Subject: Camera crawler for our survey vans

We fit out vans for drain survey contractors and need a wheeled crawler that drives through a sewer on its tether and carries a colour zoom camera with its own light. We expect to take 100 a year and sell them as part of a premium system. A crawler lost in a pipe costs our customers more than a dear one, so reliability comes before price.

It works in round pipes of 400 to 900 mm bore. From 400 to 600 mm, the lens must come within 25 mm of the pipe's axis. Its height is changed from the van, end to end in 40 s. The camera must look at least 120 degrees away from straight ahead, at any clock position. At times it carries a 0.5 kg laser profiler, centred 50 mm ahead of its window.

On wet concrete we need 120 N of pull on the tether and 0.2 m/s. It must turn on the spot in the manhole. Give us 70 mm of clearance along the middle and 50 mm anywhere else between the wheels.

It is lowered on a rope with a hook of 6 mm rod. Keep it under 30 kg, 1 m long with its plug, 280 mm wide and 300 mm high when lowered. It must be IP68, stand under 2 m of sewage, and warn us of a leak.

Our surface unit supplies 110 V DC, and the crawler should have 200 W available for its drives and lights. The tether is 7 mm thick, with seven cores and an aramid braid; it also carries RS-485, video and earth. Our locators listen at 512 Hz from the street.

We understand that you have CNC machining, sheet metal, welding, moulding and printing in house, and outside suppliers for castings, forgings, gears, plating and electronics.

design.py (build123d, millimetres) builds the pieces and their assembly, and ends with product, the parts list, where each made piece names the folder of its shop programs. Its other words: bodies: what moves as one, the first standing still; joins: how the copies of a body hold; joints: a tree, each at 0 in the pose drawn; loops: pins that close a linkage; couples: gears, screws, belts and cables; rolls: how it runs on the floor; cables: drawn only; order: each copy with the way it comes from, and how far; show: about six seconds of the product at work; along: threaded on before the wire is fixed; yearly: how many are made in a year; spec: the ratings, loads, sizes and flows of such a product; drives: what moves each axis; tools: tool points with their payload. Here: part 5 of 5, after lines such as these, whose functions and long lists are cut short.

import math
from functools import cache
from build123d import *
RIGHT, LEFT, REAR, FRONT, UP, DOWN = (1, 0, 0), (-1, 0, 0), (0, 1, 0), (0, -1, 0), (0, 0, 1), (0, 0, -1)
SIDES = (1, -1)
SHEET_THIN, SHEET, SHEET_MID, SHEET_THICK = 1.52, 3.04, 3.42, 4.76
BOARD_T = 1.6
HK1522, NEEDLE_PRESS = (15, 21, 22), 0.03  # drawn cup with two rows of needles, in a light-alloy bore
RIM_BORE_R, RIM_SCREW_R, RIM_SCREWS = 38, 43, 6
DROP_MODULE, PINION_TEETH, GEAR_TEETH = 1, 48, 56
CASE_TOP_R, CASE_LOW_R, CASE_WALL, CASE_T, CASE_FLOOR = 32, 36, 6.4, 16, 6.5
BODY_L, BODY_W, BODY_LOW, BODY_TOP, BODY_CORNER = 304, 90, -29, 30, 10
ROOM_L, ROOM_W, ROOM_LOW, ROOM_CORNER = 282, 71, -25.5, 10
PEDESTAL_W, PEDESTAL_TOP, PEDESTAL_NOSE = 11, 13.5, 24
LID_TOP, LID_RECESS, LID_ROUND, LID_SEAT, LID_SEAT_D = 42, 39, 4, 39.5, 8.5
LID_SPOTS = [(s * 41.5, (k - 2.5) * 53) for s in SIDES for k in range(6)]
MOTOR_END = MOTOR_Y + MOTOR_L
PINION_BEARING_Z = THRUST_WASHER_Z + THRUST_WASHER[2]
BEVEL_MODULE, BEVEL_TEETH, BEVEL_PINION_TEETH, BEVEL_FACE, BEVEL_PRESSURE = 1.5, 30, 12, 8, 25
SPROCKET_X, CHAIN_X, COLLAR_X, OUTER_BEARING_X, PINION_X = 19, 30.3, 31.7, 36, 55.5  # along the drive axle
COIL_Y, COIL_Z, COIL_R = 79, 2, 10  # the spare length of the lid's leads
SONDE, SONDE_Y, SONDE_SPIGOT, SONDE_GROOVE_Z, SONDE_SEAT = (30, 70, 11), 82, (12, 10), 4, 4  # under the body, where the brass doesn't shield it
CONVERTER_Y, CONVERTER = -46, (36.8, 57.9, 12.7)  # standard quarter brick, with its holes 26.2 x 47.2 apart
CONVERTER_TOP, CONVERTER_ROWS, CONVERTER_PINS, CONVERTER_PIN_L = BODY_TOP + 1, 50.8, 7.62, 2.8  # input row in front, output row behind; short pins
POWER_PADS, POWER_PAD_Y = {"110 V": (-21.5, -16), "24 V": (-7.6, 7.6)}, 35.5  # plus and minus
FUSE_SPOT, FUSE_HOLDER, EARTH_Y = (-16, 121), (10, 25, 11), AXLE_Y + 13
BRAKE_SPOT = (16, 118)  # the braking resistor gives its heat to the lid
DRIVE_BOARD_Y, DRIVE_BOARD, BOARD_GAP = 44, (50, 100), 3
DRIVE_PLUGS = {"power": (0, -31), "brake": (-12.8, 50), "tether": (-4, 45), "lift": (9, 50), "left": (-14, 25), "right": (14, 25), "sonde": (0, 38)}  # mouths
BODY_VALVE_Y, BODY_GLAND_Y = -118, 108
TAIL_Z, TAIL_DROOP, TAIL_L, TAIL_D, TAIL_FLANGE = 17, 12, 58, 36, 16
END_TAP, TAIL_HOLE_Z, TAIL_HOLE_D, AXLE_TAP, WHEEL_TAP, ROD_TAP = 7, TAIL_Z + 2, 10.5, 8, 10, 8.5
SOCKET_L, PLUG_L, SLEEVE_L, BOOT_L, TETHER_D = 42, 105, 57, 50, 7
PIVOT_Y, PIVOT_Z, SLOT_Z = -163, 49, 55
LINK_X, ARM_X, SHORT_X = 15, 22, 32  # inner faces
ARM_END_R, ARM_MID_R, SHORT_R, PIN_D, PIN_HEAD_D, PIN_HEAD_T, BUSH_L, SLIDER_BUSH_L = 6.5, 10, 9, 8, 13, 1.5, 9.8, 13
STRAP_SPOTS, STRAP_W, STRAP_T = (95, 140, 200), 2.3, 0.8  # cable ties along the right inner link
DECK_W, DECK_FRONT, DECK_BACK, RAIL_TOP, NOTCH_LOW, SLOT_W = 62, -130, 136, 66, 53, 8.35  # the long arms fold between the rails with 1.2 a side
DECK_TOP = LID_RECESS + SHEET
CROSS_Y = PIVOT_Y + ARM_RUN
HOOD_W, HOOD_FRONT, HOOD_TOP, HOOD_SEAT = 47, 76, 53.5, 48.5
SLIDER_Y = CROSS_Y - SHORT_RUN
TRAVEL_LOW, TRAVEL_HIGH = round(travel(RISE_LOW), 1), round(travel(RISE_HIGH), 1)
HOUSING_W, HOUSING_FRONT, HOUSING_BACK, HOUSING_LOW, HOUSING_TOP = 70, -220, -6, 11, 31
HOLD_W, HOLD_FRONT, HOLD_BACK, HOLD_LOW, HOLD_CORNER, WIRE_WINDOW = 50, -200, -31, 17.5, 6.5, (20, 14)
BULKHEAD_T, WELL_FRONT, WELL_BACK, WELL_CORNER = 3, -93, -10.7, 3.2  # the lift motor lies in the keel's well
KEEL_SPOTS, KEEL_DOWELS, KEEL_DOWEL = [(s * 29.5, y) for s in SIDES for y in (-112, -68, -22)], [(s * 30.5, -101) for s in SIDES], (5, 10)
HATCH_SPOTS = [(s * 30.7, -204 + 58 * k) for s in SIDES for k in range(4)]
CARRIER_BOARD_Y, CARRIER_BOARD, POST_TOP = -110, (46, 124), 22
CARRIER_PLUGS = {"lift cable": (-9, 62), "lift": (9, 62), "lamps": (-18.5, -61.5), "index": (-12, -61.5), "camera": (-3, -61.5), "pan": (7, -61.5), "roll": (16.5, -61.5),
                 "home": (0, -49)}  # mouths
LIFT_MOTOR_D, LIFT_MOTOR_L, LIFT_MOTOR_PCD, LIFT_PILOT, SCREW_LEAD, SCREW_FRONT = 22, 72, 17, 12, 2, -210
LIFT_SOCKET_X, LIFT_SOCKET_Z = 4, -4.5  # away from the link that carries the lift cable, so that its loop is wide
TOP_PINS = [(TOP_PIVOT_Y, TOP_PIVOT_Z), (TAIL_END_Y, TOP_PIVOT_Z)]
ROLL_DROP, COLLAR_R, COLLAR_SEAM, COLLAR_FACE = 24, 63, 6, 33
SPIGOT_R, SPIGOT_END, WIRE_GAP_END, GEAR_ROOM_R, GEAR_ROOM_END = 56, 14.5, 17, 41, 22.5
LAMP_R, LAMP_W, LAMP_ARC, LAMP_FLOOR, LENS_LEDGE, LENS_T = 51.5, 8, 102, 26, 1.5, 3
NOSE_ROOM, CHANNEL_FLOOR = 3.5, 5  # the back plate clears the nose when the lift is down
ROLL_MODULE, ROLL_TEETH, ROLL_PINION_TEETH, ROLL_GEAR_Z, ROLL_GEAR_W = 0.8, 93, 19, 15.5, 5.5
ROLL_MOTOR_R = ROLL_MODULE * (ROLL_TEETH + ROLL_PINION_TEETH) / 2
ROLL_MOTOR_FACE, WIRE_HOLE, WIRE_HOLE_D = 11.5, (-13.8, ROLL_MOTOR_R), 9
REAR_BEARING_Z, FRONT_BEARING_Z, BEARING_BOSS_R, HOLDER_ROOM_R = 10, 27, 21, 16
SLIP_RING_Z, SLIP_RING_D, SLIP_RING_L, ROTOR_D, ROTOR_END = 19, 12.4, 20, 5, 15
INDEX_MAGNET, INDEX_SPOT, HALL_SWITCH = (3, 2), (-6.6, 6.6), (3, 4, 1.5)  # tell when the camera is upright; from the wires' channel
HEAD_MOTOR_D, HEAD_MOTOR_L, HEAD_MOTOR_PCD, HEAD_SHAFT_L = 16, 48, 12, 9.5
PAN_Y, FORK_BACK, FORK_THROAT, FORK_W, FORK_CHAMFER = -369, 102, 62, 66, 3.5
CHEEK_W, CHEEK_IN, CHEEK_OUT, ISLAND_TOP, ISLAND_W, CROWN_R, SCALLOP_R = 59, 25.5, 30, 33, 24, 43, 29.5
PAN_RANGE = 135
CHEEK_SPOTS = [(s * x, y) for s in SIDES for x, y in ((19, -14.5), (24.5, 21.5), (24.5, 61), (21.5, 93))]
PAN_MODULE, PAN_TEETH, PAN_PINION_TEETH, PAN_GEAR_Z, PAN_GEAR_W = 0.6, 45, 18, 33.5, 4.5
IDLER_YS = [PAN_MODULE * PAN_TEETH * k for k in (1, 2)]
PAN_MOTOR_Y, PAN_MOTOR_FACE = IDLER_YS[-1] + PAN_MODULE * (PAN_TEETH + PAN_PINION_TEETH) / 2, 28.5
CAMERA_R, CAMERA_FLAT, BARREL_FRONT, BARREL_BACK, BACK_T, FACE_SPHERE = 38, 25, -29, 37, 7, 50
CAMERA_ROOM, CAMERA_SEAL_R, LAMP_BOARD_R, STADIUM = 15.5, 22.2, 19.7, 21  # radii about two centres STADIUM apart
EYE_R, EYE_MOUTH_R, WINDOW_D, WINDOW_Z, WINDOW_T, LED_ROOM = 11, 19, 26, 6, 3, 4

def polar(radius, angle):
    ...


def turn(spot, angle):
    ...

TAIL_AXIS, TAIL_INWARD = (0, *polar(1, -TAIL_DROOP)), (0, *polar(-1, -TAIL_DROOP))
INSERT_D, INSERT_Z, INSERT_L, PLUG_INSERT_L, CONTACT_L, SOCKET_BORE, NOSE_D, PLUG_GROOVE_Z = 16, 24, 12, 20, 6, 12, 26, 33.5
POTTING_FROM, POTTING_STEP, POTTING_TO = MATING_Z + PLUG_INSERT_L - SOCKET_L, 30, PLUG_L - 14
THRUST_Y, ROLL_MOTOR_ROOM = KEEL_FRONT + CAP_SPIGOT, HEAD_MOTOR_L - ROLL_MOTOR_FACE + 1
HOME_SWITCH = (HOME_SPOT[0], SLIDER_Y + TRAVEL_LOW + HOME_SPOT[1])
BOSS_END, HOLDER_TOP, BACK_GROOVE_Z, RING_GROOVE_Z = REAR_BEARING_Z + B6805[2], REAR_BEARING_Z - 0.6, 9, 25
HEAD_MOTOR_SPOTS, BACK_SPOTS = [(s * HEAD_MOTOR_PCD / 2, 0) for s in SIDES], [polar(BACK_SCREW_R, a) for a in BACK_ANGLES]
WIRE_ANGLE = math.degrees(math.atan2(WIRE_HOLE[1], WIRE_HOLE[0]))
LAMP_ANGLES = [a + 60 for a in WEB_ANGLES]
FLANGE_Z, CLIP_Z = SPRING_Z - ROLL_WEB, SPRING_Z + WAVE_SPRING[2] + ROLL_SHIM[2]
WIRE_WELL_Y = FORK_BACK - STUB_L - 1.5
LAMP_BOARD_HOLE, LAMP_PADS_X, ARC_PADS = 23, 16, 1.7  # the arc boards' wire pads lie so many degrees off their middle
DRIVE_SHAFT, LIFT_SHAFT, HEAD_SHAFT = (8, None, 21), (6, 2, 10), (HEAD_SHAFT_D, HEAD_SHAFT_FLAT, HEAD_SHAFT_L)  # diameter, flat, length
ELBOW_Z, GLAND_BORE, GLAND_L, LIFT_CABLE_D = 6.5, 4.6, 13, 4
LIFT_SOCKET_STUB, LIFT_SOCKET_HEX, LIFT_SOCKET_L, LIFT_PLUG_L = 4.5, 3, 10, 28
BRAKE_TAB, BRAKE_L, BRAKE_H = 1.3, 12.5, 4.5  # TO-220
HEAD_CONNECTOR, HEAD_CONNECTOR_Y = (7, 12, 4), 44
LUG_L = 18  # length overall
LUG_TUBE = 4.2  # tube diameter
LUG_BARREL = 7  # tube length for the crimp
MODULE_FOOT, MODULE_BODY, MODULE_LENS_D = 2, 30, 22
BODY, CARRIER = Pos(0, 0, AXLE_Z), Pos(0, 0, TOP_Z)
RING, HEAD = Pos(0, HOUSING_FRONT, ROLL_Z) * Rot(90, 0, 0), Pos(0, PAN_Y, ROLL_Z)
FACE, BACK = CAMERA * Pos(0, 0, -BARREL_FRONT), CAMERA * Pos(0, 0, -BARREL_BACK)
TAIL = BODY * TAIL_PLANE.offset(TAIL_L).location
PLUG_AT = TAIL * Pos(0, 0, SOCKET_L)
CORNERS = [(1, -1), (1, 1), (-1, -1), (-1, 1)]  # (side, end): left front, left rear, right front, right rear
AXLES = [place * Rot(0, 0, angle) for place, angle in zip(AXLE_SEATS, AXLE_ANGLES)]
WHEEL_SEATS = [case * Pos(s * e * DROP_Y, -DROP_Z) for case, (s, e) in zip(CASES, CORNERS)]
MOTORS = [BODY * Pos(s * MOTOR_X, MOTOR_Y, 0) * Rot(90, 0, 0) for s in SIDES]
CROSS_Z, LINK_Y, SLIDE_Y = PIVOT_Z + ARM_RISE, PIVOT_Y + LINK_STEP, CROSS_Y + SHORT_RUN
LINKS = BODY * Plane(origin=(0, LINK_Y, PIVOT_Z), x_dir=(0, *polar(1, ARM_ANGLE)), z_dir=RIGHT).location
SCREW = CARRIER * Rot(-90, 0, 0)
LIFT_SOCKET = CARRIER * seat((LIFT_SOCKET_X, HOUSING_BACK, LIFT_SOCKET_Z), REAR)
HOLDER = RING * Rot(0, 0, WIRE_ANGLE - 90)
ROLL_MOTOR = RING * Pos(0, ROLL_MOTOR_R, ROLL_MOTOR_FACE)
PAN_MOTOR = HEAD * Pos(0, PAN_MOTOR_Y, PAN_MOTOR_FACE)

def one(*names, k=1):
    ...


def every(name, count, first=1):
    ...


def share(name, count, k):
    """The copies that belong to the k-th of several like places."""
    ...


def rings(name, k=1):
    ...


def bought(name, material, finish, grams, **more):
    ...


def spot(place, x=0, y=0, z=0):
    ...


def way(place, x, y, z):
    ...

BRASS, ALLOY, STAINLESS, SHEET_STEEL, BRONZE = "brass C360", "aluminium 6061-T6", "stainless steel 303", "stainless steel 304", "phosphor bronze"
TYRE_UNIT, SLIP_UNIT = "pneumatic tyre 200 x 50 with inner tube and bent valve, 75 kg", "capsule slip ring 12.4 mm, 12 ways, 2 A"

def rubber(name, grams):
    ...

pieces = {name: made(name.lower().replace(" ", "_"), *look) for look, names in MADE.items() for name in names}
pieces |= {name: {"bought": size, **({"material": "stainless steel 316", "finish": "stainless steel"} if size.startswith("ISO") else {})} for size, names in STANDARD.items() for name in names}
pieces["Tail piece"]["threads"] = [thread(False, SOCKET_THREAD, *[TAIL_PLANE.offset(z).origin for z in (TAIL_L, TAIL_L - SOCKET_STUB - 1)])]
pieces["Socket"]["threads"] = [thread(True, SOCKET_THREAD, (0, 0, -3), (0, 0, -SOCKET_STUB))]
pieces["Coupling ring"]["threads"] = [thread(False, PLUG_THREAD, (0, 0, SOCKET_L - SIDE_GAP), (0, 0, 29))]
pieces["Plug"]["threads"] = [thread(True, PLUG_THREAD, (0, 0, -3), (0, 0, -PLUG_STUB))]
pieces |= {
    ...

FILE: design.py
    **{name: bought("Hall switch, flat TO-92, 5 V, with three-core lead", "epoxy", "black plastic", 0.1) for name in ("Home switch", "Index switch")},
    "Head connector": bought("wire-to-wire connector, 12 ways in two rows, 1 mm pitch, 1 A, keyed", "PA6", "white plastic", 0.5),
    "Earth lug": bought("bare ring terminal 2.5 mm2, M4", "copper, tinned", "tin", 1.2),
    "Earth washer": bought("toothed lock washer DIN6797 A M4, 8 x 0.5, stainless", SHEET_STEEL, "stainless steel", 0.1),  # drawn flat, without its teeth
    "Heat pad": bought("thermal gap pad 44 x 16 x 3.5, 5 W/mK, self-adhesive", "silicone", "grey rubber", 7),  # drawn as squeezed
    "Cable tie": bought("miniature cable tie 2.3 x 79, nylon, 80 N", "PA6", "black plastic", 0.2, flexible=True),
    "Potting": bought("potting resin, epoxy", "epoxy", "black plastic", 5),
    "Lens bed": bought("elastic polyurethane sealant, marine grade", "polyurethane", "black rubber", 0.6),
    "Sonde": bought("locating sonde 512 Hz, 24 V 1 W, potted in a plastic shell, IP68, with 12 mm spigot", "epoxy", "black plastic", 50),
    "Socket insert": bought("connector insert 16 mm, 6 pins and earth, 5 A, with locating rib", "PA6-GF30", "black plastic", 4),
    "Plug insert": bought("connector insert 16 mm, 6 shrouded sockets and leading earth with a spring to the shell, 5 A, with locating rib", "PA6-GF30", "black plastic", 6),
    "Boot": rubber("cable boot for 7 mm cable", 5),
    "Slip ring": bought(SLIP_UNIT, "ABS", "black plastic", 7), "Slip ring rotor": bought(SLIP_UNIT, "ABS", "black plastic", 1),
    "Camera module": bought("colour zoom camera module 10x, 24 V 2.5 W, zoom and focus by RS-485", "ABS and glass", "black plastic", 75),
    "Window": bought("sapphire window 26 x 3", "glass", "clear", 6), "LED lens": bought("LED lens 8 mm, 60 degrees", "glass", "clear", 0.7)}

# each corner has a drive axle in the body and a wheel under it
CORNER_NAMES = [f"{side} {end}" for side in ("left", "right") for end in ("front", "rear")]
FIRST_GEARS, CASE_COPIES = ["Bevel wheel-1", "Axle spacer-1", "Bevel wheel-2", "Axle spacer-2"], ["Mirrored drop case-1", "Drop case-1", "Drop case-2", "Mirrored drop case-2"]
bodies, joints, joins, couples = {"frame": ["Body-1"]}, [], [], []


def hinge(name, on, copies, at, axis, **more):
    bodies[name] = copies
    joints.append({"name": name, "type": "hinge", "on": on, "moves": name, "at": at, "axis": list(axis), **more})


def fit_bearing(name, k, shaft, seat_in):
    # the inner rings are a push fit on h5 journals, which are drawn at the nominal size
    joins.extend([[f"{name} bearing inner ring-{k}", shaft, "press"], [f"{name} bearing outer ring-{k}", seat_in, "press"]])


for k, corner in enumerate(CORNER_NAMES, 1):
    hinge(f"{corner} axle", "frame", [FIRST_GEARS[k - 1], *one("Drive axle", "Sprocket", "Sprocket key", "Drop pinion", "Pinion washer", "Pinion screw",
          "Pedestal bearing inner ring", "Carrier bearing inner ring", k=k)], spot(AXLES[k - 1], z=CHAIN_X), RIGHT)
    hinge(f"{corner} wheel", "frame", [*one("Wheel axle", "Drop gear", "Case bearing inner ring", "Wheel bearing inner ring", "Hub", "Rim", "Tyre", "Inner tube",
          "Tyre valve", "Tyre valve cap", "Wheel washer", "Wheel screw", k=k), *share("Rim screw", RIM_SCREWS, k)], spot(WHEEL_SEATS[k - 1], z=CASE_T), RIGHT)
    joins.append([f"Pedestal bearing outer ring-{k}", "Body-1", "press"])
    joins.append([*one("Pedestal bearing inner ring", "Drive axle", k=k), "glue"])  # a sliding fit with removable retaining compound, so that the ring doesn't creep on the axle
    fit_bearing("Carrier", k, f"Drive axle-{k}", f"Bearing carrier-{k}")
    fit_bearing("Case", k, f"Wheel axle-{k}", CASE_COPIES[k - 1])
    fit_bearing("Wheel", k, f"Wheel axle-{k}", f"Drop cover-{k}")
    joins += [[*one(seal, holder, k=k), "press"] for seal, holder in (("Inner axle seal", "Bearing carrier"), ("Outer axle seal", "Bearing carrier"), ("Wheel seal", "Drop cover"))]
    joins.append([*one("Tyre", "Rim", k=k), "press"])  # the tube's air presses the beads against both flanges
    joins.append([*one("Tyre valve", "Inner tube", k=k), "glue"])  # vulcanised
    sealed = [f"Drop cover-{k}", *share("Case screw", 4, k), f"Tie rod screw-{k}"]
    joins += [[copy, CASE_COPIES[k - 1], "glue"] for copy in sealed]  # removable sealant on the cover's face and under these heads; the screws hold
    joins += [[pin, CASE_COPIES[k - 1], "press"] for pin in share("Cover dowel", 2, k)]
for k, (side, s) in enumerate(zip(("left", "right"), SIDES), 1):
    front, rear = 2 * k - 1, 2 * k
    hinge(f"{side} motor", "frame", one("Drive motor shaft", "Pinion key", "Bevel pinion", k=k), spot(MOTORS[k - 1], z=PINION_BEARING_Z + HK1522[2] / 2), REAR)
    joins += [[f"Pinion bearing-{k}", "Motor plate-1", "press"], [f"Wear strip-{k}", "Body-1", "glue"]]
    joins.append([*one("Bevel pinion", "Drive motor shaft", k=k), "glue"])  # retaining compound takes up the key's play
    couples += [
        {"follows": f"{side} front axle", "drive": f"{side} front wheel", "ratio": -GEAR_TEETH / PINION_TEETH, "between": one("Drop pinion", "Drop gear", k=front)},
        {"follows": f"{side} motor", "drive": f"{side} front axle", "ratio": s * BEVEL_TEETH / BEVEL_PINION_TEETH, "between": one("Bevel pinion", "Bevel wheel", k=k)},
        {"follows": f"{side} rear axle", "drive": f"{side} front axle", "between": [f"Sprocket-{rear}", f"Sprocket-{front}"], "belt": f"Chain-{k}"},
        {"follows": f"{side} rear wheel", "drive": f"{side} rear axle", "ratio": -PINION_TEETH / GEAR_TEETH, "between": one("Drop gear", "Drop pinion", k=rear)}]

# the lift
ARM_MIDDLE, SHORT_MIDDLE = ARM_X + SHEET_THICK / 2, SHORT_X + SHEET_MID / 2
hinge("inner links", "frame", [*every("Inner link", 2), "Link web-1", *every("Web screw", 4), *every("Cable tie", len(STRAP_SPOTS))], spot(BODY, 0, LINK_Y, PIVOT_Z), RIGHT)
joins += [[tie, "Inner link-2", "tie"] for tie in every("Cable tie", len(STRAP_SPOTS))]
loops = [{"between": ["inner links", "carrier"], "at": spot(CARRIER, 0, *TOP_PINS[1]), "axis": list(RIGHT)},
         {"between": ["right long arm", "carrier"], "at": spot(CARRIER, -ARM_MIDDLE, *TOP_PINS[0]), "axis": list(RIGHT)}]
for k, (side, s) in enumerate(zip(("left", "right"), SIDES), 1):
    hinge(f"{side} long arm", "frame", one("Long arm", "Arm bush", "Cross pin", "Cross spacer", "Cross washer", "Cross screw", k=k), spot(BODY, s * ARM_MIDDLE, PIVOT_Y, PIVOT_Z), RIGHT)
    joins.append([*one("Arm bush", "Long arm", k=k), "press"])
    hinge(f"{side} short arm", f"{side} long arm", one("Short arm", "Slide pin", "Slide screw", k=k), spot(BODY, s * SHORT_MIDDLE, CROSS_Y, CROSS_Z), RIGHT)
    loops += [{"between": [f"{side} short arm", "crosshead"], "at": spot(CARRIER, s * SHORT_MIDDLE, SLIDER_Y, 0), "axis": list(RIGHT)},
              {"between": ["frame", f"{side} short arm"], "type": "slot", "along": list(REAR), "at": spot(BODY, s * (DECK_W - SHEET) / 2, SLIDE_Y, SLOT_Z), "axis": list(RIGHT)}]
hinge("carrier", "left long arm", [
    *one("Housing", "Hatch", "Hatch seal", "Carrier valve", "Carrier valve cap", "Lift socket", "Lift plug", "Home switch", "Carrier board", "Keel", "Keel seal", "Lift motor",
         "Thrust bearing outer ring", "Screw cap", "Cap O-ring", "Screw seal", "Top cover", "Left carrier plate", "Right carrier plate", "Tail block", "Catch", "Back plate", "Neck seal",
         "Top pin", "Link pin", "Roll motor", "Slip ring rotor", "Slip ring holder", "Index switch", "Collar", "Collar O-ring", "Inner ring", "Inner ring O-ring", "Roll seal"), "Relief valve-2",
    *[copy for name, count in (("Hatch screw", 8), ("Carrier board screw", 4), ("Keel screw", 6), ("Keel dowel", 2), ("Lift motor screw", 4), ("Cap screw", 4), ("Small plate screw", 12),
                               ("Large plate screw", 10), ("Catch screw", 2), ("Neck screw", 2), ("Roll motor screw", 2), ("Roll bearing outer ring", 2),
                               ("Collar screw", len(BACK_SPOTS)), ("Arc board", 3), ("Arc lens", 3), ("Lens bed", 3), ("Inner ring screw", 3)) for copy in every(name, count)]],
    spot(CARRIER, ARM_MIDDLE, *TOP_PINS[0]), RIGHT)
bodies["crosshead"] = [*one("Crosshead", "Lead nut", "Home magnet"), *every("Wiper", 2), *every("Nut screw", 2), *every("Slider bush", 2), *every("Pivot screw", 2, 5)]
joints.append({"name": "lift", "type": "slide", "on": "carrier", "moves": "crosshead", "at": spot(CARRIER, 0, SLIDER_Y, 0), "axis": list(REAR), "range": [TRAVEL_LOW, TRAVEL_HIGH]})
hinge("lead screw", "carrier", one("Lead screw", "Lift motor shaft", "Thrust bearing inner ring", "Thrust nut"), spot(SCREW, z=THRUST_Y), REAR)
fit_bearing("Thrust", 1, "Lead screw-1", "Keel-1")

# the head
hinge("camera roll", "carrier", [
    *one("Spindle", "Roll gear", "Roll clutch spring", "Roll clutch shim", "Roll circlip", "Index magnet", "Slip ring", "Spindle O-ring", "Fork", "Stop pin", "Pan motor", "Head connector"),
    *every("Cheek screw", 16),
    *[copy for name in ("Roll bearing inner ring", "Fork set screw", "Cheek cover", "Cheek seal", "Pan bearing outer ring", "Trunnion O-ring", "Pan motor screw", "Idler pin") for copy in every(name, 2)]],
    spot(RING, z=FLANGE_Z), FRONT)
hinge("roll pinion", "carrier", one("Roll motor shaft", "Roll pinion"), spot(ROLL_MOTOR), FRONT)
hinge("pan", "camera roll", [
    *one("Camera barrel", "Camera face", "Camera back", "Camera module", "Lamp board", "Window", "Gear trunnion", "Wire trunnion", "Pan gear", "Pan clutch spring", "Pan clutch washer", "Pan clutch screw"),
    *every("Face screw", 4), *every("Back screw", 4), *every("LED lens", 6),
    *[copy for name in ("Pan bearing inner ring", "Trunnion set screw", "Barrel O-ring", "Camera seal", "Module screw") for copy in every(name, 2)]], spot(HEAD), UP, range=[-PAN_RANGE, PAN_RANGE])
for k, y in enumerate(IDLER_YS, 1):
    hinge(f"pan idler {k}", "camera roll", [f"Pan idler-{k}"], spot(HEAD, 0, y, PAN_GEAR_Z), UP)
    fit_bearing("Pan", k, ("Gear trunnion-1", "Wire trunnion-1")[k - 1], "Fork-1")
joins += [[ring, "Spindle-1", "press"] for ring in every("Roll bearing inner ring", 2)]  # the outer rings are a sliding fit, each against a shoulder
hinge("pan pinion", "camera roll", one("Pan motor shaft", "Pan pinion"), spot(PAN_MOTOR), UP)
couples += [
    {"follows": "lead screw", "drive": "lift", "ratio": -360 / SCREW_LEAD, "between": one("Lead screw", "Lead nut"), "unit": True},
    {"follows": "roll pinion", "drive": "camera roll", "ratio": -ROLL_TEETH / ROLL_PINION_TEETH, "between": one("Roll pinion", "Roll gear")},
    {"follows": "pan idler 1", "drive": "pan", "ratio": -1, "between": one("Pan idler", "Pan gear")},
    {"follows": "pan idler 2", "drive": "pan idler 1", "ratio": -1, "between": ["Pan idler-2", "Pan idler-1"]},
    {"follows": "pan pinion", "drive": "pan idler 2", "ratio": -PAN_TEETH / PAN_PINION_TEETH, "between": ["Pan pinion-1", "Pan idler-2"]}]
joins += [[*one(a, b), "press"] for a, b in (("Screw seal", "Screw cap"), ("Roll seal", "Inner ring"), ("Boot", "Plug sleeve"), ("Key pin", "Plug"))]
joins.append([*one("Converter", "Power board"), "solder"])
joins.append([*one("Roll circlip", "Spindle"), "snap"])
joins += [[pin, "Fork-1", "press"] for pin in every("Idler pin", 2) + ["Stop pin-1"]]
joins += [[copy, f"{holder}-1", "press"] for name, holder in (
    ("Motor plate dowel", "Body"), ("Lid dowel", "Body"), ("Nose dowel", "Body"), ("Deck dowel", "Lid"), ("Keel dowel", "Housing"), ("Wiper", "Lead nut")) for copy in every(name, 2)]
joins += [[*one(a, b), "glue"] for a, b in (
    ("Heat pad", "Lid"), ("Socket insert", "Socket"), ("Plug insert", "Plug"), ("Plug sleeve", "Plug"), ("Potting", "Plug"), ("Window", "Camera face"), ("Home magnet", "Crosshead"),
    ("Home switch", "Housing"), ("Index magnet", "Spindle"), ("Index switch", "Slip ring holder"), ("Head connector", "Fork"))]
joins += [[*one(a, b), "glue"] for a, b in (("Slip ring", "Spindle"), ("Slip ring rotor", "Slip ring holder"))]  # a bead of silicone, which gives, and is cut to change it; it leaves the spindle's air slot free
joins += [[*one(f"{axis} pinion", f"{axis} motor shaft"), "glue"] for axis in ("Roll", "Pan")]  # retaining compound
joins += [[copy, "Collar-1", "glue"] for copy in every("Arc board", 3) + every("Lens bed", 3)] + [[*one("Arc lens", "Lens bed", k=k), "glue"] for k in (1, 2, 3)]
joins += [[lens, "Camera face-1", "glue"] for lens in every("LED lens", 6)]


# ---------------------------------------------------------------- order of assembly
def put(copies, side=None, travel=30):
    copies = [copies] if isinstance(copies, str) else copies
    return {"put": copies, "from": list(side), "travel": travel} if side else {"put": copies}


def led(copies, *moves):
    return {**put(copies), "path": [list(move) for move in moves]}


def stretched(copy):
    return {**put(copy), "in_place": "opened"}


def group(name, *steps):
    return {"group": name, "steps": list(steps)}


def axle_steps(k):
    """The keyed axle goes through the gears that lie in the body, and the carrier closes over it."""
    s = CORNERS[k - 1][0]
    out, inward = (s, 0, 0), (-s, 0, 0)
    return [
        group(f"drive axle {k}", put(f"Drive axle-{k}"), put(f"Sprocket key-{k}", (0, s, 0), 10)), put(f"@drive axle {k}", out, 60),
        group(f"bearing carrier {k}", put(f"Bearing carrier-{k}"), put(rings("Carrier bearing", k), inward, 10), put(f"Inner axle seal-{k}", out, 15), put(f"Outer axle seal-{k}", out, 10),
              *map(stretched, share("Carrier O-ring", 2, k))), put(f"@bearing carrier {k}", out, 35)]


# Every lead is in its room, and is plugged in, before the lid, hatch or cover closes it; those between body and lid reach with the lid held 80 above the body.
# The slip ring's and the index switch's plugs go ahead of the spindle: along the back plate's channel, and back through the wire hole.
# The lift socket's plug goes ahead of it through its thread. Only the lift cable is pinned into its housing behind the gland, on the bench with the lid.
# Each chain is closed above the body's rim while its rear sprocket is still loose; the rear axles go in after that.
order = [put("Body-1"), put(every("Lid dowel", 2), UP), put(every("Nose dowel", 2), FRONT), put(every("Wear strip", 2), UP, 60)]
for k, (s, _) in enumerate(CORNERS, 1):
    order += [put(rings("Pedestal bearing", k), (s, 0, 0), 55), put(FIRST_GEARS[k - 1], UP, 60), put(f"Sprocket-{k}", UP, 60)]
order += [
    *axle_steps(1), *axle_steps(3),
    group("motors", put("Motor plate-1"), *[step for k, s in enumerate(SIDES, 1) for step in (
        put(f"Thrust washer-{k}", FRONT, 80), put(f"Pinion bearing-{k}", FRONT, 80),
        group(f"drive motor {k}", put(one("Drive motor", "Drive motor shaft", k=k)), put(f"Pinion key-{k}", RIGHT, 15)), put(f"@drive motor {k}", REAR, 30),
        put(share("Drive motor screw", 4, k), FRONT, 85), put(f"Bevel pinion-{k}", FRONT, 80))]),
    led("@motors", (0, 10, 0), (0, 0, 60)), put(every("Motor plate dowel", 2), UP), put(every("Motor plate screw", 2), UP),
    group("chain guide", put("Chain guide-1"), *[step for k, s in enumerate(SIDES, 1) for step in (
        group(f"chain shoe {k}", put(f"Chain shoe-{k}"), put(f"Shoe spring-{k}", DOWN)), put(f"@chain shoe {k}", (s, 0, 0), 15))]),
    put("@chain guide", UP, 50), put(every("Guide screw", 2), UP, 60),
    {"put": every("Chain", 2), "in_place": "threaded"},  # closed with a connecting link, but drawn as one ring
    *axle_steps(2), *axle_steps(4),
    group("sonde", put("Sonde-1"), stretched("Sonde O-ring-1")), put("@sonde", DOWN), put(every("Sonde screw", 2), DOWN),
    put(["Front side plate-1", "Rear side plate-1"], RIGHT), put(["Front side plate-2", "Rear side plate-2"], LEFT),
    put(share("Side plate screw", 5, 1), RIGHT, 15), put(share("Side plate screw", 5, 2), LEFT, 15)]
for k, (s, _) in enumerate(CORNERS, 1):
    order += [put(CASE_COPIES[k - 1], (s, 0, 0)), put(share("Case screw", 4, k), (s, 0, 0))]
order += [put(every("Tie rod", 2), DOWN), put(share("Tie rod screw", 2, 1), RIGHT), put(share("Tie rod screw", 2, 2), LEFT)]
for k, (s, _) in enumerate(CORNERS, 1):
    out, inward = (s, 0, 0), (-s, 0, 0)
    order += [
        put(f"Drop pinion-{k}", out, 15), put(f"Pinion washer-{k}", out, 10), put(f"Pinion screw-{k}", out, 15),
        put(rings("Case bearing", k), out, 20), put(share("Cover dowel", 2, k), out, 15),
        group(f"wheel axle {k}", put(f"Wheel axle-{k}"), put(f"Drop gear-{k}", out, 45)), put(f"@wheel axle {k}", out, 25),
        group(f"drop cover {k}", put(f"Drop cover-{k}"), put(rings("Wheel bearing", k), inward, 12), put(f"Wheel seal-{k}", out, 12)), put(f"@drop cover {k}", out, 40),
        put(share("Upper cover screw", 3, k) + share("Drop cover screw", 3, k), out, 25), put(f"Drain plug-{k}", out, 15)]
order += [
    group("tail", put("Tail piece-1"), put("Tail O-ring-1", FRONT, 10), put("Socket O-ring-1", TAIL_AXIS, 10),
          group("socket", put("Socket-1"), put("Socket insert-1", TAIL_AXIS, 35), stretched("Plug O-ring-1"), put("Coupling ring-1", TAIL_INWARD, 60)), put("@socket", TAIL_AXIS)),
    put("@tail", REAR), put(every("Tail screw", 4), REAR), put("Earth lug-1", UP), put("Earth washer-1", UP), put("Earth screw-1", UP),
    group("lid", put("Lid-1"), put("Elbow gland-1", UP), put("Relief valve-1", UP), put(one("Body valve", "Body valve cap"), UP), put(every("Deck dowel", 2), UP),
          put("Fuse holder-1", DOWN), put("Fuse holder screw-1", DOWN), put("Brake resistor-1", DOWN), put("Resistor screw-1", DOWN),
          put("Heat pad-1", DOWN), put(every("Board spacer", 4), DOWN), put("Drive board-1", DOWN), put(every("Drive board screw", 4), DOWN),
          group("converter", put("Power board-1"), put("Converter-1", UP)), put("@converter", DOWN), put(every("Converter screw", 4), DOWN)),
    put("Lid seal-1", UP, 10), put("@lid", UP, 30), put(every("Lid screw", len(LID_SPOTS)), UP), put("Nose-1", FRONT, 40), put(every("Nose screw", 2), FRONT),
    put("Deck-1", UP, 40), put(every("Deck screw", 2), UP), put("Rear cover-1", UP), put(every("Rear cover screw", 2), UP),
    put("Slide pin-1", LEFT, 10), put("Slide pin-2", RIGHT, 10),
    group("inner links", put("Link web-1"), put("Inner link-1", RIGHT), put("Inner link-2", LEFT), put(share("Web screw", 2, 1), RIGHT), put(share("Web screw", 2, 2), LEFT), put("Link foot-1", FRONT),
          put("Pivot bush-3", RIGHT), put("Pivot bush-4", LEFT), put("Pivot screw-3", RIGHT), put("Pivot screw-4", LEFT)),
    put("@inner links", UP, 40), put(every("Link foot screw", 2), UP), {"put": every("Cable tie", len(STRAP_SPOTS)), "in_place": "tied"}]
for k, s in enumerate(SIDES, 1):
    out = (s, 0, 0)
    order += [
        group(f"long arm {k}", put(f"Long arm-{k}"), put(f"Arm bush-{k}", out), put(f"Cross pin-{k}", (-s, 0, 0), 18)), put(f"@long arm {k}", UP, 40), put(f"Pivot bush-{k}", out), put(f"Pivot screw-{k}", out),
        put(f"Cross spacer-{k}", out), put(f"Short arm-{k}", out), put(f"Cross washer-{k}", out), put(f"Cross screw-{k}", out), put(f"Slide screw-{k}", out)]
order += [
    group("housing", put("Housing-1"), put(every("Keel dowel", 2), DOWN), put("Relief valve-2", UP), put("Home switch-1", UP),
          group("keel", put("Keel-1"), led(one("Lift motor", "Lift motor shaft"), (0, LIFT_SHAFT[2] + 0.1, 0), (0, 0, 40)), put(every("Lift motor screw", 4), FRONT), put("Lift socket-1", REAR),
                group("lead screw", put("Lead screw-1"), put(rings("Thrust bearing"), REAR), put("Thrust nut-1", REAR)), put("@lead screw", FRONT),
                group("screw cap", put("Screw cap-1"), put("Screw seal-1", FRONT), stretched("Cap O-ring-1")), put("@screw cap", FRONT, 105), put(every("Cap screw", 4), FRONT, 20),
                group("crosshead", put("Crosshead-1"), put("Home magnet-1", UP), put("Lead nut-1", REAR), put("Wiper-1", FRONT), put("Wiper-2", REAR), put(every("Nut screw", 2), FRONT)),
                put("@crosshead", FRONT, 95), put("Keel seal-1", UP, 10)),
          put("@keel", DOWN), put(every("Keel screw", len(KEEL_SPOTS)), DOWN),
          group("back plate", put("Back plate-1"), put(one("Carrier valve", "Carrier valve cap"), REAR), put(one("Roll motor", "Roll motor shaft"), REAR), put(every("Roll motor screw", 2), FRONT),
                put("Roll pinion-1", FRONT), stretched("Collar O-ring-1"), put("Neck seal-1", REAR, 45)),
          put("@back plate", FRONT, 50), put(every("Neck screw", 2), FRONT),
          group("spindle", put("Spindle-1"), put(rings("Roll bearing", 1), REAR), put("Index magnet-1", REAR), put("Roll gear-1", FRONT, 55), put("Roll clutch spring-1", FRONT, 50), put("Roll clutch shim-1", FRONT, 50),
                put("Roll circlip-1", FRONT, 50), put(rings("Roll bearing", 2), FRONT, 45), put(one("Slip ring", "Slip ring rotor"), REAR),
                group("slip ring holder", put("Slip ring holder-1"), put("Index switch-1", FRONT)), put("@slip ring holder", REAR)), put("@spindle", FRONT),
          group("collar", put("Collar-1"), put(every("Arc board", 3), FRONT), {"put": every("Lens bed", 3), "in_place": "poured"}, put(every("Arc lens", 3), FRONT)),
          put("@collar", FRONT, 65), put(every("Collar screw", len(BACK_SPOTS)), REAR),
          group("inner ring", put("Inner ring-1"), put("Roll seal-1", FRONT), stretched("Inner ring O-ring-1")), put("@inner ring", FRONT, 45),
          put(every("Inner ring screw", 3), FRONT), stretched("Spindle O-ring-1"),
          put("Carrier board-1", UP), put(every("Carrier board screw", 4), UP), put("Hatch seal-1", UP), put("Hatch-1", UP), put(every("Hatch screw", len(HATCH_SPOTS)), UP), put("Top cover-1", UP, 40)),
    put("@housing", UP, 60), put("Lift plug-1", REAR, 15),
    group("tail block", put("Tail block-1"), put("Catch-1", UP), put(every("Catch screw", 2), DOWN)), put("@tail block", UP, 50), put("Top pin-1", RIGHT, 80), put("Link pin-1", RIGHT, 80),
    put("Left carrier plate-1", RIGHT), put("Right carrier plate-1", LEFT)]
for k, s in enumerate(SIDES, 1):
    order += [put(share("Small plate screw", 6, k) + share("Large plate screw", 5, k), (s, 0, 0)), put(f"Slider bush-{k}", (s, 0, 0)), put(f"Pivot screw-{4 + k}", (s, 0, 0))]
order += [
    group("camera", put("Camera barrel-1"), *map(stretched, every("Barrel O-ring", 2)), put("Camera seal-1", FRONT), put("Camera seal-2", REAR),
          group("camera back", put("Camera back-1"), put("Camera module-1", FRONT), put(every("Module screw", 2), FRONT)), put("@camera back", REAR, 80), put(every("Back screw", 4), REAR)),
    group("head", put("Fork-1"), put("Trunnion O-ring-1", UP), put("Trunnion O-ring-2", DOWN), put(rings("Pan bearing", 1), UP), put(rings("Pan bearing", 2), DOWN), put(every("Idler pin", 2), UP),
          put(one("Pan motor", "Pan motor shaft"), DOWN, 75), put(every("Pan motor screw", 2), UP), put("@camera", FRONT, 80), put("Gear trunnion-1", UP), put("Wire trunnion-1", DOWN),
          put("Stop pin-1", DOWN), put(every("Trunnion set screw", 2), LEFT, 40), put("Head connector-1", DOWN),
          group("camera face", put("Camera face-1"), put("Window-1", REAR), put(every("LED lens", 6), FRONT), put("Lamp board-1", REAR)), put("@camera face", FRONT), put(every("Face screw", 4), FRONT),
          *[put(copy, UP) for copy in one("Pan gear", "Pan clutch spring", "Pan clutch washer", "Pan clutch screw") + every("Pan idler", 2) + ["Pan pinion-1"]]),
    put("@head", FRONT)]

for k, s in enumerate(SIDES, 1):
    order += [put(copies, (0, 0, s)) for copies in (f"Fork set screw-{k}", f"Cheek seal-{k}", f"Cheek cover-{k}", share("Cheek screw", len(CHEEK_SPOTS), k))]
for k, (s, _) in enumerate(CORNERS, 1):
    out, inward = (s, 0, 0), (-s, 0, 0)
    order += [
        group(f"wheel {k}", put(f"Rim-{k}"), put(one("Tyre", "Inner tube", "Tyre valve", "Tyre valve cap", k=k), inward, 60), put(f"Hub-{k}", inward), put(share("Rim screw", RIM_SCREWS, k), inward)),
        put(f"@wheel {k}", out, 40), put(f"Wheel washer-{k}", out, 40), put(f"Wheel screw-{k}", out, 45)]
order += [group("plug", put("Plug-1"), put("Key pin-1", TAIL_INWARD), put("Plug insert-1", TAIL_INWARD),
                {"put": ["Potting-1"], "in_place": "poured"}, put("Plug sleeve-1", TAIL_AXIS), put("Boot-1", TAIL_AXIS)),
          put("@plug", TAIL_AXIS, 40)]

# ---------------------------------------------------------------- cables
# 110 V DC, 2 A: from the surface unit, whose stop button and insulation monitor take it off the tether; plug, socket, the fuse in the live core,
#   and two cores soldered to the power board. That carries the converter, with its control and sense pins tied; a series diode blocks a reversed supply,
#   and behind it 30 uF, a bleeder and a surge clamp lie across the input.
# Earth: the tether's seventh core, to the plug's shell and to a screw of its own in the body; past the converter nothing carries more than 27 V.
# 24 V, 8.3 A: from the power board, by two cores of 1 mm2 and a 10 A plug, to the drive board; on through the lift cable (2 A) to the carrier board; through the slip ring (0.4 A) to the head.
#   From 27 V a chopper on the drive board burns the motors' braking energy in the brake resistor (33 W).
# 5 V, 0.15 A: a regulator on each of the two boards, for controller, bus driver, sensors and encoders.
# Drive motors: an H-bridge of 0.2 ohm each on the drive board, limited to 2.9 A; one six-core lead each, with the encoder. Sonde: switched 24 V from the drive board.
# Lift motor (0.9 A), roll and pan motor (0.18 A): an H-bridge each on the carrier board; six cores each, those of the pan motor through the slip ring.
# Zeros: a Hall switch each for lift and roll, wired to the carrier board. The pan counts from its stop, where its clutch slips.
# Each board reads the air pressure in its room, which is filled to 0.3 bar and relieved at 0.5; the drive board also reads gradient and side tilt.
# Lamps: a low-side switch on the carrier board; the arc boards in a chain, the lamp board through slip ring and wire trunnion.
# RS-485 and video: two pairs from the socket through both boards to the camera module, which takes zoom and focus from the bus; the carrier board terminates it.
# The slip ring's twelve ways end in the head connector: 24 V, ground, lamp return, bus, video, and the pan motor's two poles, 5 V, A and B.
def cable(d, finish, *runs):
    """Each run is a body, a frame, and points in that frame with the cable's direction there."""
    through = [[body, spot(frame, *point), way(frame, *Vector(heading).normalized())] for body, frame, *points in runs for point, heading in points]
    return {"d": d, "finish": finish, "through": through}


def drive_plug(name, rise=3):
    x, y = DRIVE_PLUGS[name]
    return -x, DRIVE_BOARD_Y + y, BODY_TOP - BOARD_GAP - BOARD_T - rise


def carrier_plug(name, shift=0, inside=0):
    """inside: how far a lead runs into a deep housing, to its crimps."""
    x, y = CARRIER_PLUGS[name]
    return x + shift, CARRIER_BOARD_Y + y - math.copysign(inside, y), POST_TOP + BOARD_T + 2.5


def radial(radius, angle, z, heading):
    """A point in the light ring, with its heading as (outward, round, forward)."""
    return (*polar(radius, angle), z), (*turn(heading[:2], angle), heading[2])


def round_the_ring(start, end, lane):
    """From under one arc board, round the roll gear, to the next; the two cores lie in lanes side by side."""
    steps = max(1, round((end - start - 30) / 25))
    arc = [radial(44.5 + lane, start + 15 + k * (end - start - 30) / steps, GAP_Z, (0, 1, 0)) for k in range(steps + 1)] if end - start > 45 else []
    return [*arc, radial(LAMP_R - 1 + 2 * lane, end - 7, GAP_Z, (0.3, 1, 0)), *[radial(LAMP_R + 3 * lane, end - ARC_PADS, z, UP) for z in (GAP_Z + 5, LAMP_FLOOR)]]


def through_the_tail(x, rise):
    """From the socket's insert into the body."""
    return ("frame", TAIL, ((x, -rise, INSERT_Z), DOWN), ((x, -rise, 16 - TAIL_L), DOWN)), ("frame", BODY, ((x, BODY_L / 2 - 3, TAIL_HOLE_Z + rise), FRONT), ((x, ROOM_L / 2, TAIL_HOLE_Z + rise), FRONT))


def coil(x_from, x_to, start, turns, r=COIL_R, y=COIL_Y):
    """A lead's spare length in the guide's well, wound about x from an angle in (y, z)."""
    steps, sense = round(8 * abs(turns)), math.copysign(1, turns)
    lead = (x_to - x_from) / (2 * math.pi * abs(turns))
    return [((x_from + (x_to - x_from) * k / steps, y + u, COIL_Z + v), (lead, -sense * v, sense * u)) for k in range(steps + 1) for u, v in [polar(r, start + 45 * sense * k)]]


def power_pad(x, d):
    """Where a core of that diameter lies on its pad."""
    return x, CONVERTER_Y + POWER_PAD_Y, CONVERTER_TOP - CONVERTER[2] + d / 2


def to_fuse(x, rise, inside):
    """From the tail over the pedestal, round the coil and back to the fuse holder; one core lies inside the other."""
    return [((x - 1, 112, 19.5 + rise), (-0.05, -1, -0.1)), ((-5, 96, 17.5 - inside), (0, -1, -0.3)), *coil(-5, -9, 90, 1.75, COIL_R - inside),
            ((-10.5 - inside, 94, 14 + inside), (-0.2, 1, 0.6)), ((FUSE_SPOT[0] + 3.5 - inside, FUSE_FRONT, FUSE_Z), REAR)]


def to_power_board(pad_x, lane):
    """From the fuse holder over the coils and between the motors."""
    return [((FUSE_SPOT[0] - 2.5 + lane, FUSE_FRONT, FUSE_Z), FRONT), ((-19 + lane, 93, 17), (0.1, -1, -0.2)), ((-12 + 1.4 * lane, COIL_Y, 15), (1, -1, -0.15)), ((-4 + lane, MOTOR_END + 3, 12.5), (0.15, -1, -0.1)),
            ((-4 + lane, 22, 12.5), FRONT), ((-12 + 2 * lane, 9, 17.5), (-1, -1, 0.4)), *[(Vector(power_pad(pad_x, 1.6)) + (0, back, 0), FRONT) for back in (6, 0)]]


def motor_lead(side, s):
    x, y, z = drive_plug(side, 9.8)
    return [((s * 21.5, MOTOR_END, COIL_Z + COIL_R), REAR), *coil(s * 21.5, s * 12.9, 90, -2.75), ((s * 12.9, y, z), UP)]


def to_head_connector():
    """From the slip ring, down the well in the fork."""
    return [((0, SLIP_RING_Y, 0), FRONT), ((0, WIRE_WELL_Y + 9, 0), FRONT), ((0, WIRE_WELL_Y - 1, -10), DOWN), ((0, WIRE_WELL_Y + 1, 4 - CHEEK_OUT), DOWN),
            ((0, WIRE_WELL_Y - 9, -CHEEK_OUT - 6), FRONT), (head_plug(0, 1), FRONT)]


def head_plug(x, end):
    return x, HEAD_CONNECTOR_Y + end * HEAD_CONNECTOR[1] / 2, -CHEEK_OUT - HEAD_CONNECTOR[2] / 2


def from_the_holder(x, z, y=0):
    """Along the back plate's channel, and back through the wire hole into the hold."""
    return [((x, 12, z), REAR), ((x, BEARING_BOSS_R + 1, z), REAR), ((x, WIRE_R + y - 10, z + 4), REAR), ((x, WIRE_R + y, z - 6), DOWN), ((x, WIRE_R + y, HOUSING_FRONT - HOLD_FRONT - 5), DOWN)]


CORES = (("red plastic", 0.6), ("black plastic", -0.6))
WIRE, GAP_Z, WIRE_R, FLOOR = "black rubber", (SPIGOT_END + WIRE_GAP_END) / 2, math.hypot(*WIRE_HOLE), TETHER_D / 2
FUSE_FRONT, LIFT_MOTOR_END = FUSE_SPOT[1] - FUSE_HOLDER[1] / 2, WELL_FRONT + LIFT_MOTOR_L
FUSE_Z, STRAP_V, STRAP_X = BODY_TOP - 9, -ARM_END_R - LIFT_CABLE_D / 2 - 0.1, -LINK_X - SHEET_THICK / 2
SLIP_RING_Y = HOUSING_FRONT - SLIP_RING_Z - SLIP_RING_L - PAN_Y
WINDOW_Y = HOLD_BACK - WIRE_WINDOW[1] / 2
cables = [
    cable(TETHER_D, "#2a5fb4 plastic", ("frame", PLUG_AT, ((0, 0, POTTING_FROM), UP), ((0, 0, PLUG_L + SLEEVE_L + BOOT_L), UP)),
          ("frame", Pos(), ((-42, 502, 72), (-1, 0.15, -0.4)), ((-125, 490, 40), (-1, -0.4, -0.4)), ((-210, 420, FLOOR + 2), (-0.5, -1, -0.1)), ((-251, 247, FLOOR), (-0.15, -1, 0)),
           ((-310, 65, FLOOR), (-0.6, -1, 0)), ((-500, -12, FLOOR), (-1, 0.1, 0)), ((-625, 46, FLOOR), (-1, 1, 0)), ((-667, 224, FLOOR), (0.15, 1, 0)), ((-599, 382, FLOOR), (0.55, 1, 0)),
           ((-545, 520, FLOOR), (0.25, 1, 0)))),
    *[cable(1.6, colour, *through_the_tail(*lane), ("frame", BODY, *to_fuse(*lane, inside))) for colour, lane, inside in (("red plastic", (-3.2, 0.5), 1.8), ("black plastic", (-1.4, 3), 0))],
    *[cable(1.6, colour, ("frame", BODY, *to_power_board(x, 1.5 * -lane))) for (colour, lane), x in zip(CORES, POWER_PADS["110 V"])],
    cable(2.4, "#9acd32 plastic", *through_the_tail(0, -3), ("frame", BODY, ((0, EARTH_Y + LUG_L - LUG_BARREL, PEDESTAL_TOP + LUG_TUBE / 2), FRONT))),
    cable(3, WIRE, *through_the_tail(2, 1.5), ("frame", BODY, ((8.5, 104, 16.5), (0.1, -1, -0.25)), *coil(9.6, 4.1, 90, 1.75), (drive_plug("tether", 7.3), UP))),
    *[cable(2.4, colour, ("frame", BODY, (power_pad(x, 2.4), REAR), (Vector(drive_plug("power", 4.5)) + (math.copysign(2, x), 0, 0), REAR))) for (colour, _), x in zip(CORES, POWER_PADS["24 V"])],
    *[cable(3, WIRE, ("frame", BODY, *motor_lead(side, s))) for side, s in zip(("left", "right"), SIDES)],
    *[cable(1.2, colour, ("frame", BODY, (Vector(drive_plug("brake")) + (s, 0, 0), REAR), ((BRAKE_SPOT[0] + 2.5 * s, BRAKE_SPOT[1] - BRAKE_L, BODY_TOP - 2.6), REAR))) for (colour, _), s in zip(CORES, SIDES)],
    cable(2, WIRE, ("frame", BODY, ((1.8, SONDE_Y, BODY_LOW + SONDE_SPIGOT[1]), UP), *coil(1.8, -2.5, 0, 2, 8.5, SONDE_Y - 8.5), (Vector(drive_plug("sonde", 9.8)) - (2.5, 0, 0), UP))),
    cable(2.5, WIRE, ("frame", BODY, (drive_plug("lift"), REAR), ((0, BODY_GLAND_Y, LID_RECESS - 7), (0.3, 0.4, 1)))),
    cable(LIFT_CABLE_D, WIRE, ("frame", BODY, ((0, BODY_GLAND_Y - GLAND_L + 4, LID_RECESS + ELBOW_Z + 1), FRONT), ((0, HOOD_FRONT, DECK_TOP + 4), FRONT), ((4, 20, DECK_TOP + 3), FRONT),
                              ((15, -10, DECK_TOP + 3), FRONT), ((0, -25, DECK_TOP + 4), (-1, 0, 0.1))),  # both loops lie level when the lift is down, and roll as it rises
          ("inner links", LINKS, *[((u, STRAP_V, STRAP_X), (1, 0, 0)) for u in (STRAP_SPOTS[0] - 4, STRAP_SPOTS[1], STRAP_SPOTS[2] + 2)], ((STRAP_SPOTS[2] + 24, -3, -11), (1.2, 1, 1))),
          ("carrier", CARRIER, ((3.5, 76, 10), (0.6, -1, 0.2)), ((7, 47, 2), (-0.2, -1, -0.5))), ("carrier", LIFT_SOCKET, ((0, 0, LIFT_SOCKET_HEX + LIFT_PLUG_L), DOWN))),
    cable(2.5, WIRE, ("carrier", CARRIER, ((LIFT_SOCKET_X, WELL_BACK, LIFT_SOCKET_Z), (-0.3, -1, 0.3)), ((-1, LIFT_MOTOR_END + 4, 4), (-0.4, -0.2, 1)), ((-5, LIFT_MOTOR_END - 5, 12), (0, -1, 0.2)),
                      ((-5, WINDOW_Y, HOLD_LOW), (0, -0.7, 1)), (carrier_plug("lift cable"), FRONT))),
    cable(2.2, WIRE, ("carrier", CARRIER, ((4, LIFT_MOTOR_END - 6, 9.6), (0, -1, 1)), ((5, WINDOW_Y, HOLD_LOW), (0, -0.7, 1)), (carrier_plug("lift", inside=2), FRONT))),
    cable(1.2, WIRE, ("carrier", CARRIER, (Vector(carrier_plug("home")) + (0, 0, 2), (0, -0.5, 1)), ((10, HOME_SWITCH[1] + 20, HOUSING_TOP - 2), (0.3, -1, -0.1)),
                      ((HOME_SWITCH[0], HOME_SWITCH[1] + 1.5, HOLD_LOW), (0, -0.5, -1)))),
    cable(1.8, WIRE, ("carrier", CARRIER, (carrier_plug("roll"), FRONT), ((5, HOUSING_FRONT - ROLL_MOTOR_FACE + HEAD_MOTOR_L, ROLL_MOTOR_R - ROLL_DROP), (-0.5, -1, 0)))),
    # the slip ring's twelve leads of 0.8, drawn as a bundle at each end
    cable(3.2, WIRE, ("carrier", HOLDER, ((0, 0, ROTOR_END), DOWN), ((0, 0, HOLDER_TOP + 1), DOWN), ((0.5, 4, CHANNEL_FLOOR + 1.7), REAR), *from_the_holder(0.6, CHANNEL_FLOOR + 1.7)),
          ("carrier", CARRIER, (Vector(carrier_plug("camera", -7)) + (0, -11, -1), (0.6, 1, 0.2)), (carrier_plug("camera"), REAR))),
    cable(2, WIRE, ("carrier", CARRIER, (Vector(carrier_plug("camera", -7)) + (0, -11, -1), (1, 0.6, 0.2)), (carrier_plug("pan"), REAR))),
    cable(1.2, WIRE, ("carrier", HOLDER, ((INDEX_SPOT[0] + HALL_SWITCH[0] / 2, INDEX_SPOT[1], HOLDER_TOP - 0.8), (1, 0, -0.5)), *from_the_holder(-1.6, CHANNEL_FLOOR + 1, -1.5)),
          ("carrier", CARRIER, (carrier_plug("index"), REAR))),
    *[cable(1, colour, ("carrier", CARRIER, (carrier_plug("lamps", lane), FRONT)),
            ("carrier", RING, radial(WIRE_R + 2.8 + lane, WIRE_ANGLE + 2, HOUSING_FRONT - HOLD_FRONT - 5, UP), radial(WIRE_R + 2.8 + lane, WIRE_ANGLE, GAP_Z - 5, UP),
             radial(WIRE_R + 1.3 + lane, WIRE_ANGLE + 6, GAP_Z, (0, 1, 0)), *round_the_ring(WIRE_ANGLE, LAMP_ANGLES[0], lane))) for colour, lane in CORES],
    *[cable(1, colour, ("carrier", RING, *[radial(LAMP_R + 3 * lane, a + ARC_PADS, z, DOWN) for z in (LAMP_FLOOR, GAP_Z + 5)], radial(LAMP_R - 2 + 2 * lane, a + 6.5, GAP_Z, (-1, 1, 0)), *round_the_ring(a, a + 120, lane)))
      for a in LAMP_ANGLES[:2] for colour, lane in CORES],
    cable(3.2, WIRE, ("camera roll", HEAD, *to_head_connector())),
    cable(1.8, WIRE, ("camera roll", HEAD, (head_plug(2, -1), FRONT), (Vector(head_plug(7.5, -1)) + (0, -5.5, 0), RIGHT), (head_plug(13, -1), REAR), ((7, PAN_MOTOR_Y - 8, -CHEEK_OUT - 4), (-0.3, 1, 0.1)),
                      ((4, PAN_MOTOR_Y, 3 - CHEEK_OUT), UP), ((4, PAN_MOTOR_Y, PAN_MOTOR_FACE - HEAD_MOTOR_L), UP))),
    *[cable(1.8, colour, ("camera roll", HEAD, (head_plug(x - 1.5, -1), FRONT), ((x - 7, 22, -35), FRONT), ((x, 6, -37.5), FRONT), ((x, 0, -32), UP)),
            ("pan", HEAD, ((x, 0, -CAMERA_ROOM - 3), UP), ((x, BARREL_BACK - MODULE_BODY + 4, -13), REAR))) for colour, lane in CORES for x in [1.6 * lane]],
    *[cable(1, colour, ("pan", HEAD, ((13.5, BARREL_BACK - MODULE_BODY + 4, lane), FRONT), ((LAMP_PADS_X, BARREL_FRONT, 3 * lane), FRONT))) for colour, lane in CORES]]

product = {
    "name": "Sewer inspection crawler with scissor lift", "yearly": 100,
    "pieces": pieces, "bodies": bodies, "joins": joins, "joints": joints, "loops": loops, "couples": couples,
    "rolls": {"along": list(FRONT), "wheels": [[f"{corner} wheel", f"Tyre-{k}"] for k, corner in enumerate(CORNER_NAMES, 1)]},
    "drives": [
        *[{"joint": f"{side} front wheel", "by": one("Drive motor", "Drive motor shaft", k=k), "rated": 10.2, "peak": 12, "speed": 156} for k, side in enumerate(("left", "right"), 1)],
        {"joint": "lift", "by": one("Lift motor", "Lift motor shaft"), "rated": 1150, "peak": 1450, "speed": 2.1},  # with a dirty thread, friction 0.25
        {"joint": "camera roll", "by": one("Roll motor", "Roll motor shaft"), "rated": 1.3, "peak": 1.75, "speed": 30},  # roll and pan slip at their peak
        {"joint": "pan", "by": one("Pan motor", "Pan motor shaft"), "rated": 0.6, "peak": 0.75, "speed": 60}],
    "tools": [{"on": "Camera face-1", "at": spot(FACE, z=WINDOW_Z + WINDOW_T), "payload_kg": 0.5}],
    "cables": cables,
    "order": order,
    "show": [
        {"move": {"lift": TRAVEL_LOW}, "seconds": 1}, {"light": True, "seconds": 0.3}, {"move": {"roll": 300}, "seconds": 1.5}, {"move": {"lift": 0}, "seconds": 1.2},
        {"move": {"pan": 90}, "seconds": 0.6}, {"move": {"camera roll": 360}, "seconds": 1.8}, {"move": {"pan": 0}, "seconds": 0.6}],
    "spec": {"size": [873, 250, 384],
             # lowered into the manhole by the catch; the folded lift passes that to the self-locking screw 10.5 times over
             "loads": [{"on": "Catch-1", "newtons": 250, "way": list(UP)}, {"joint": "lift", "newtons": 2100}],
             "grams": 25000, "volts": 110, "watts": 200, "ip": 68}}
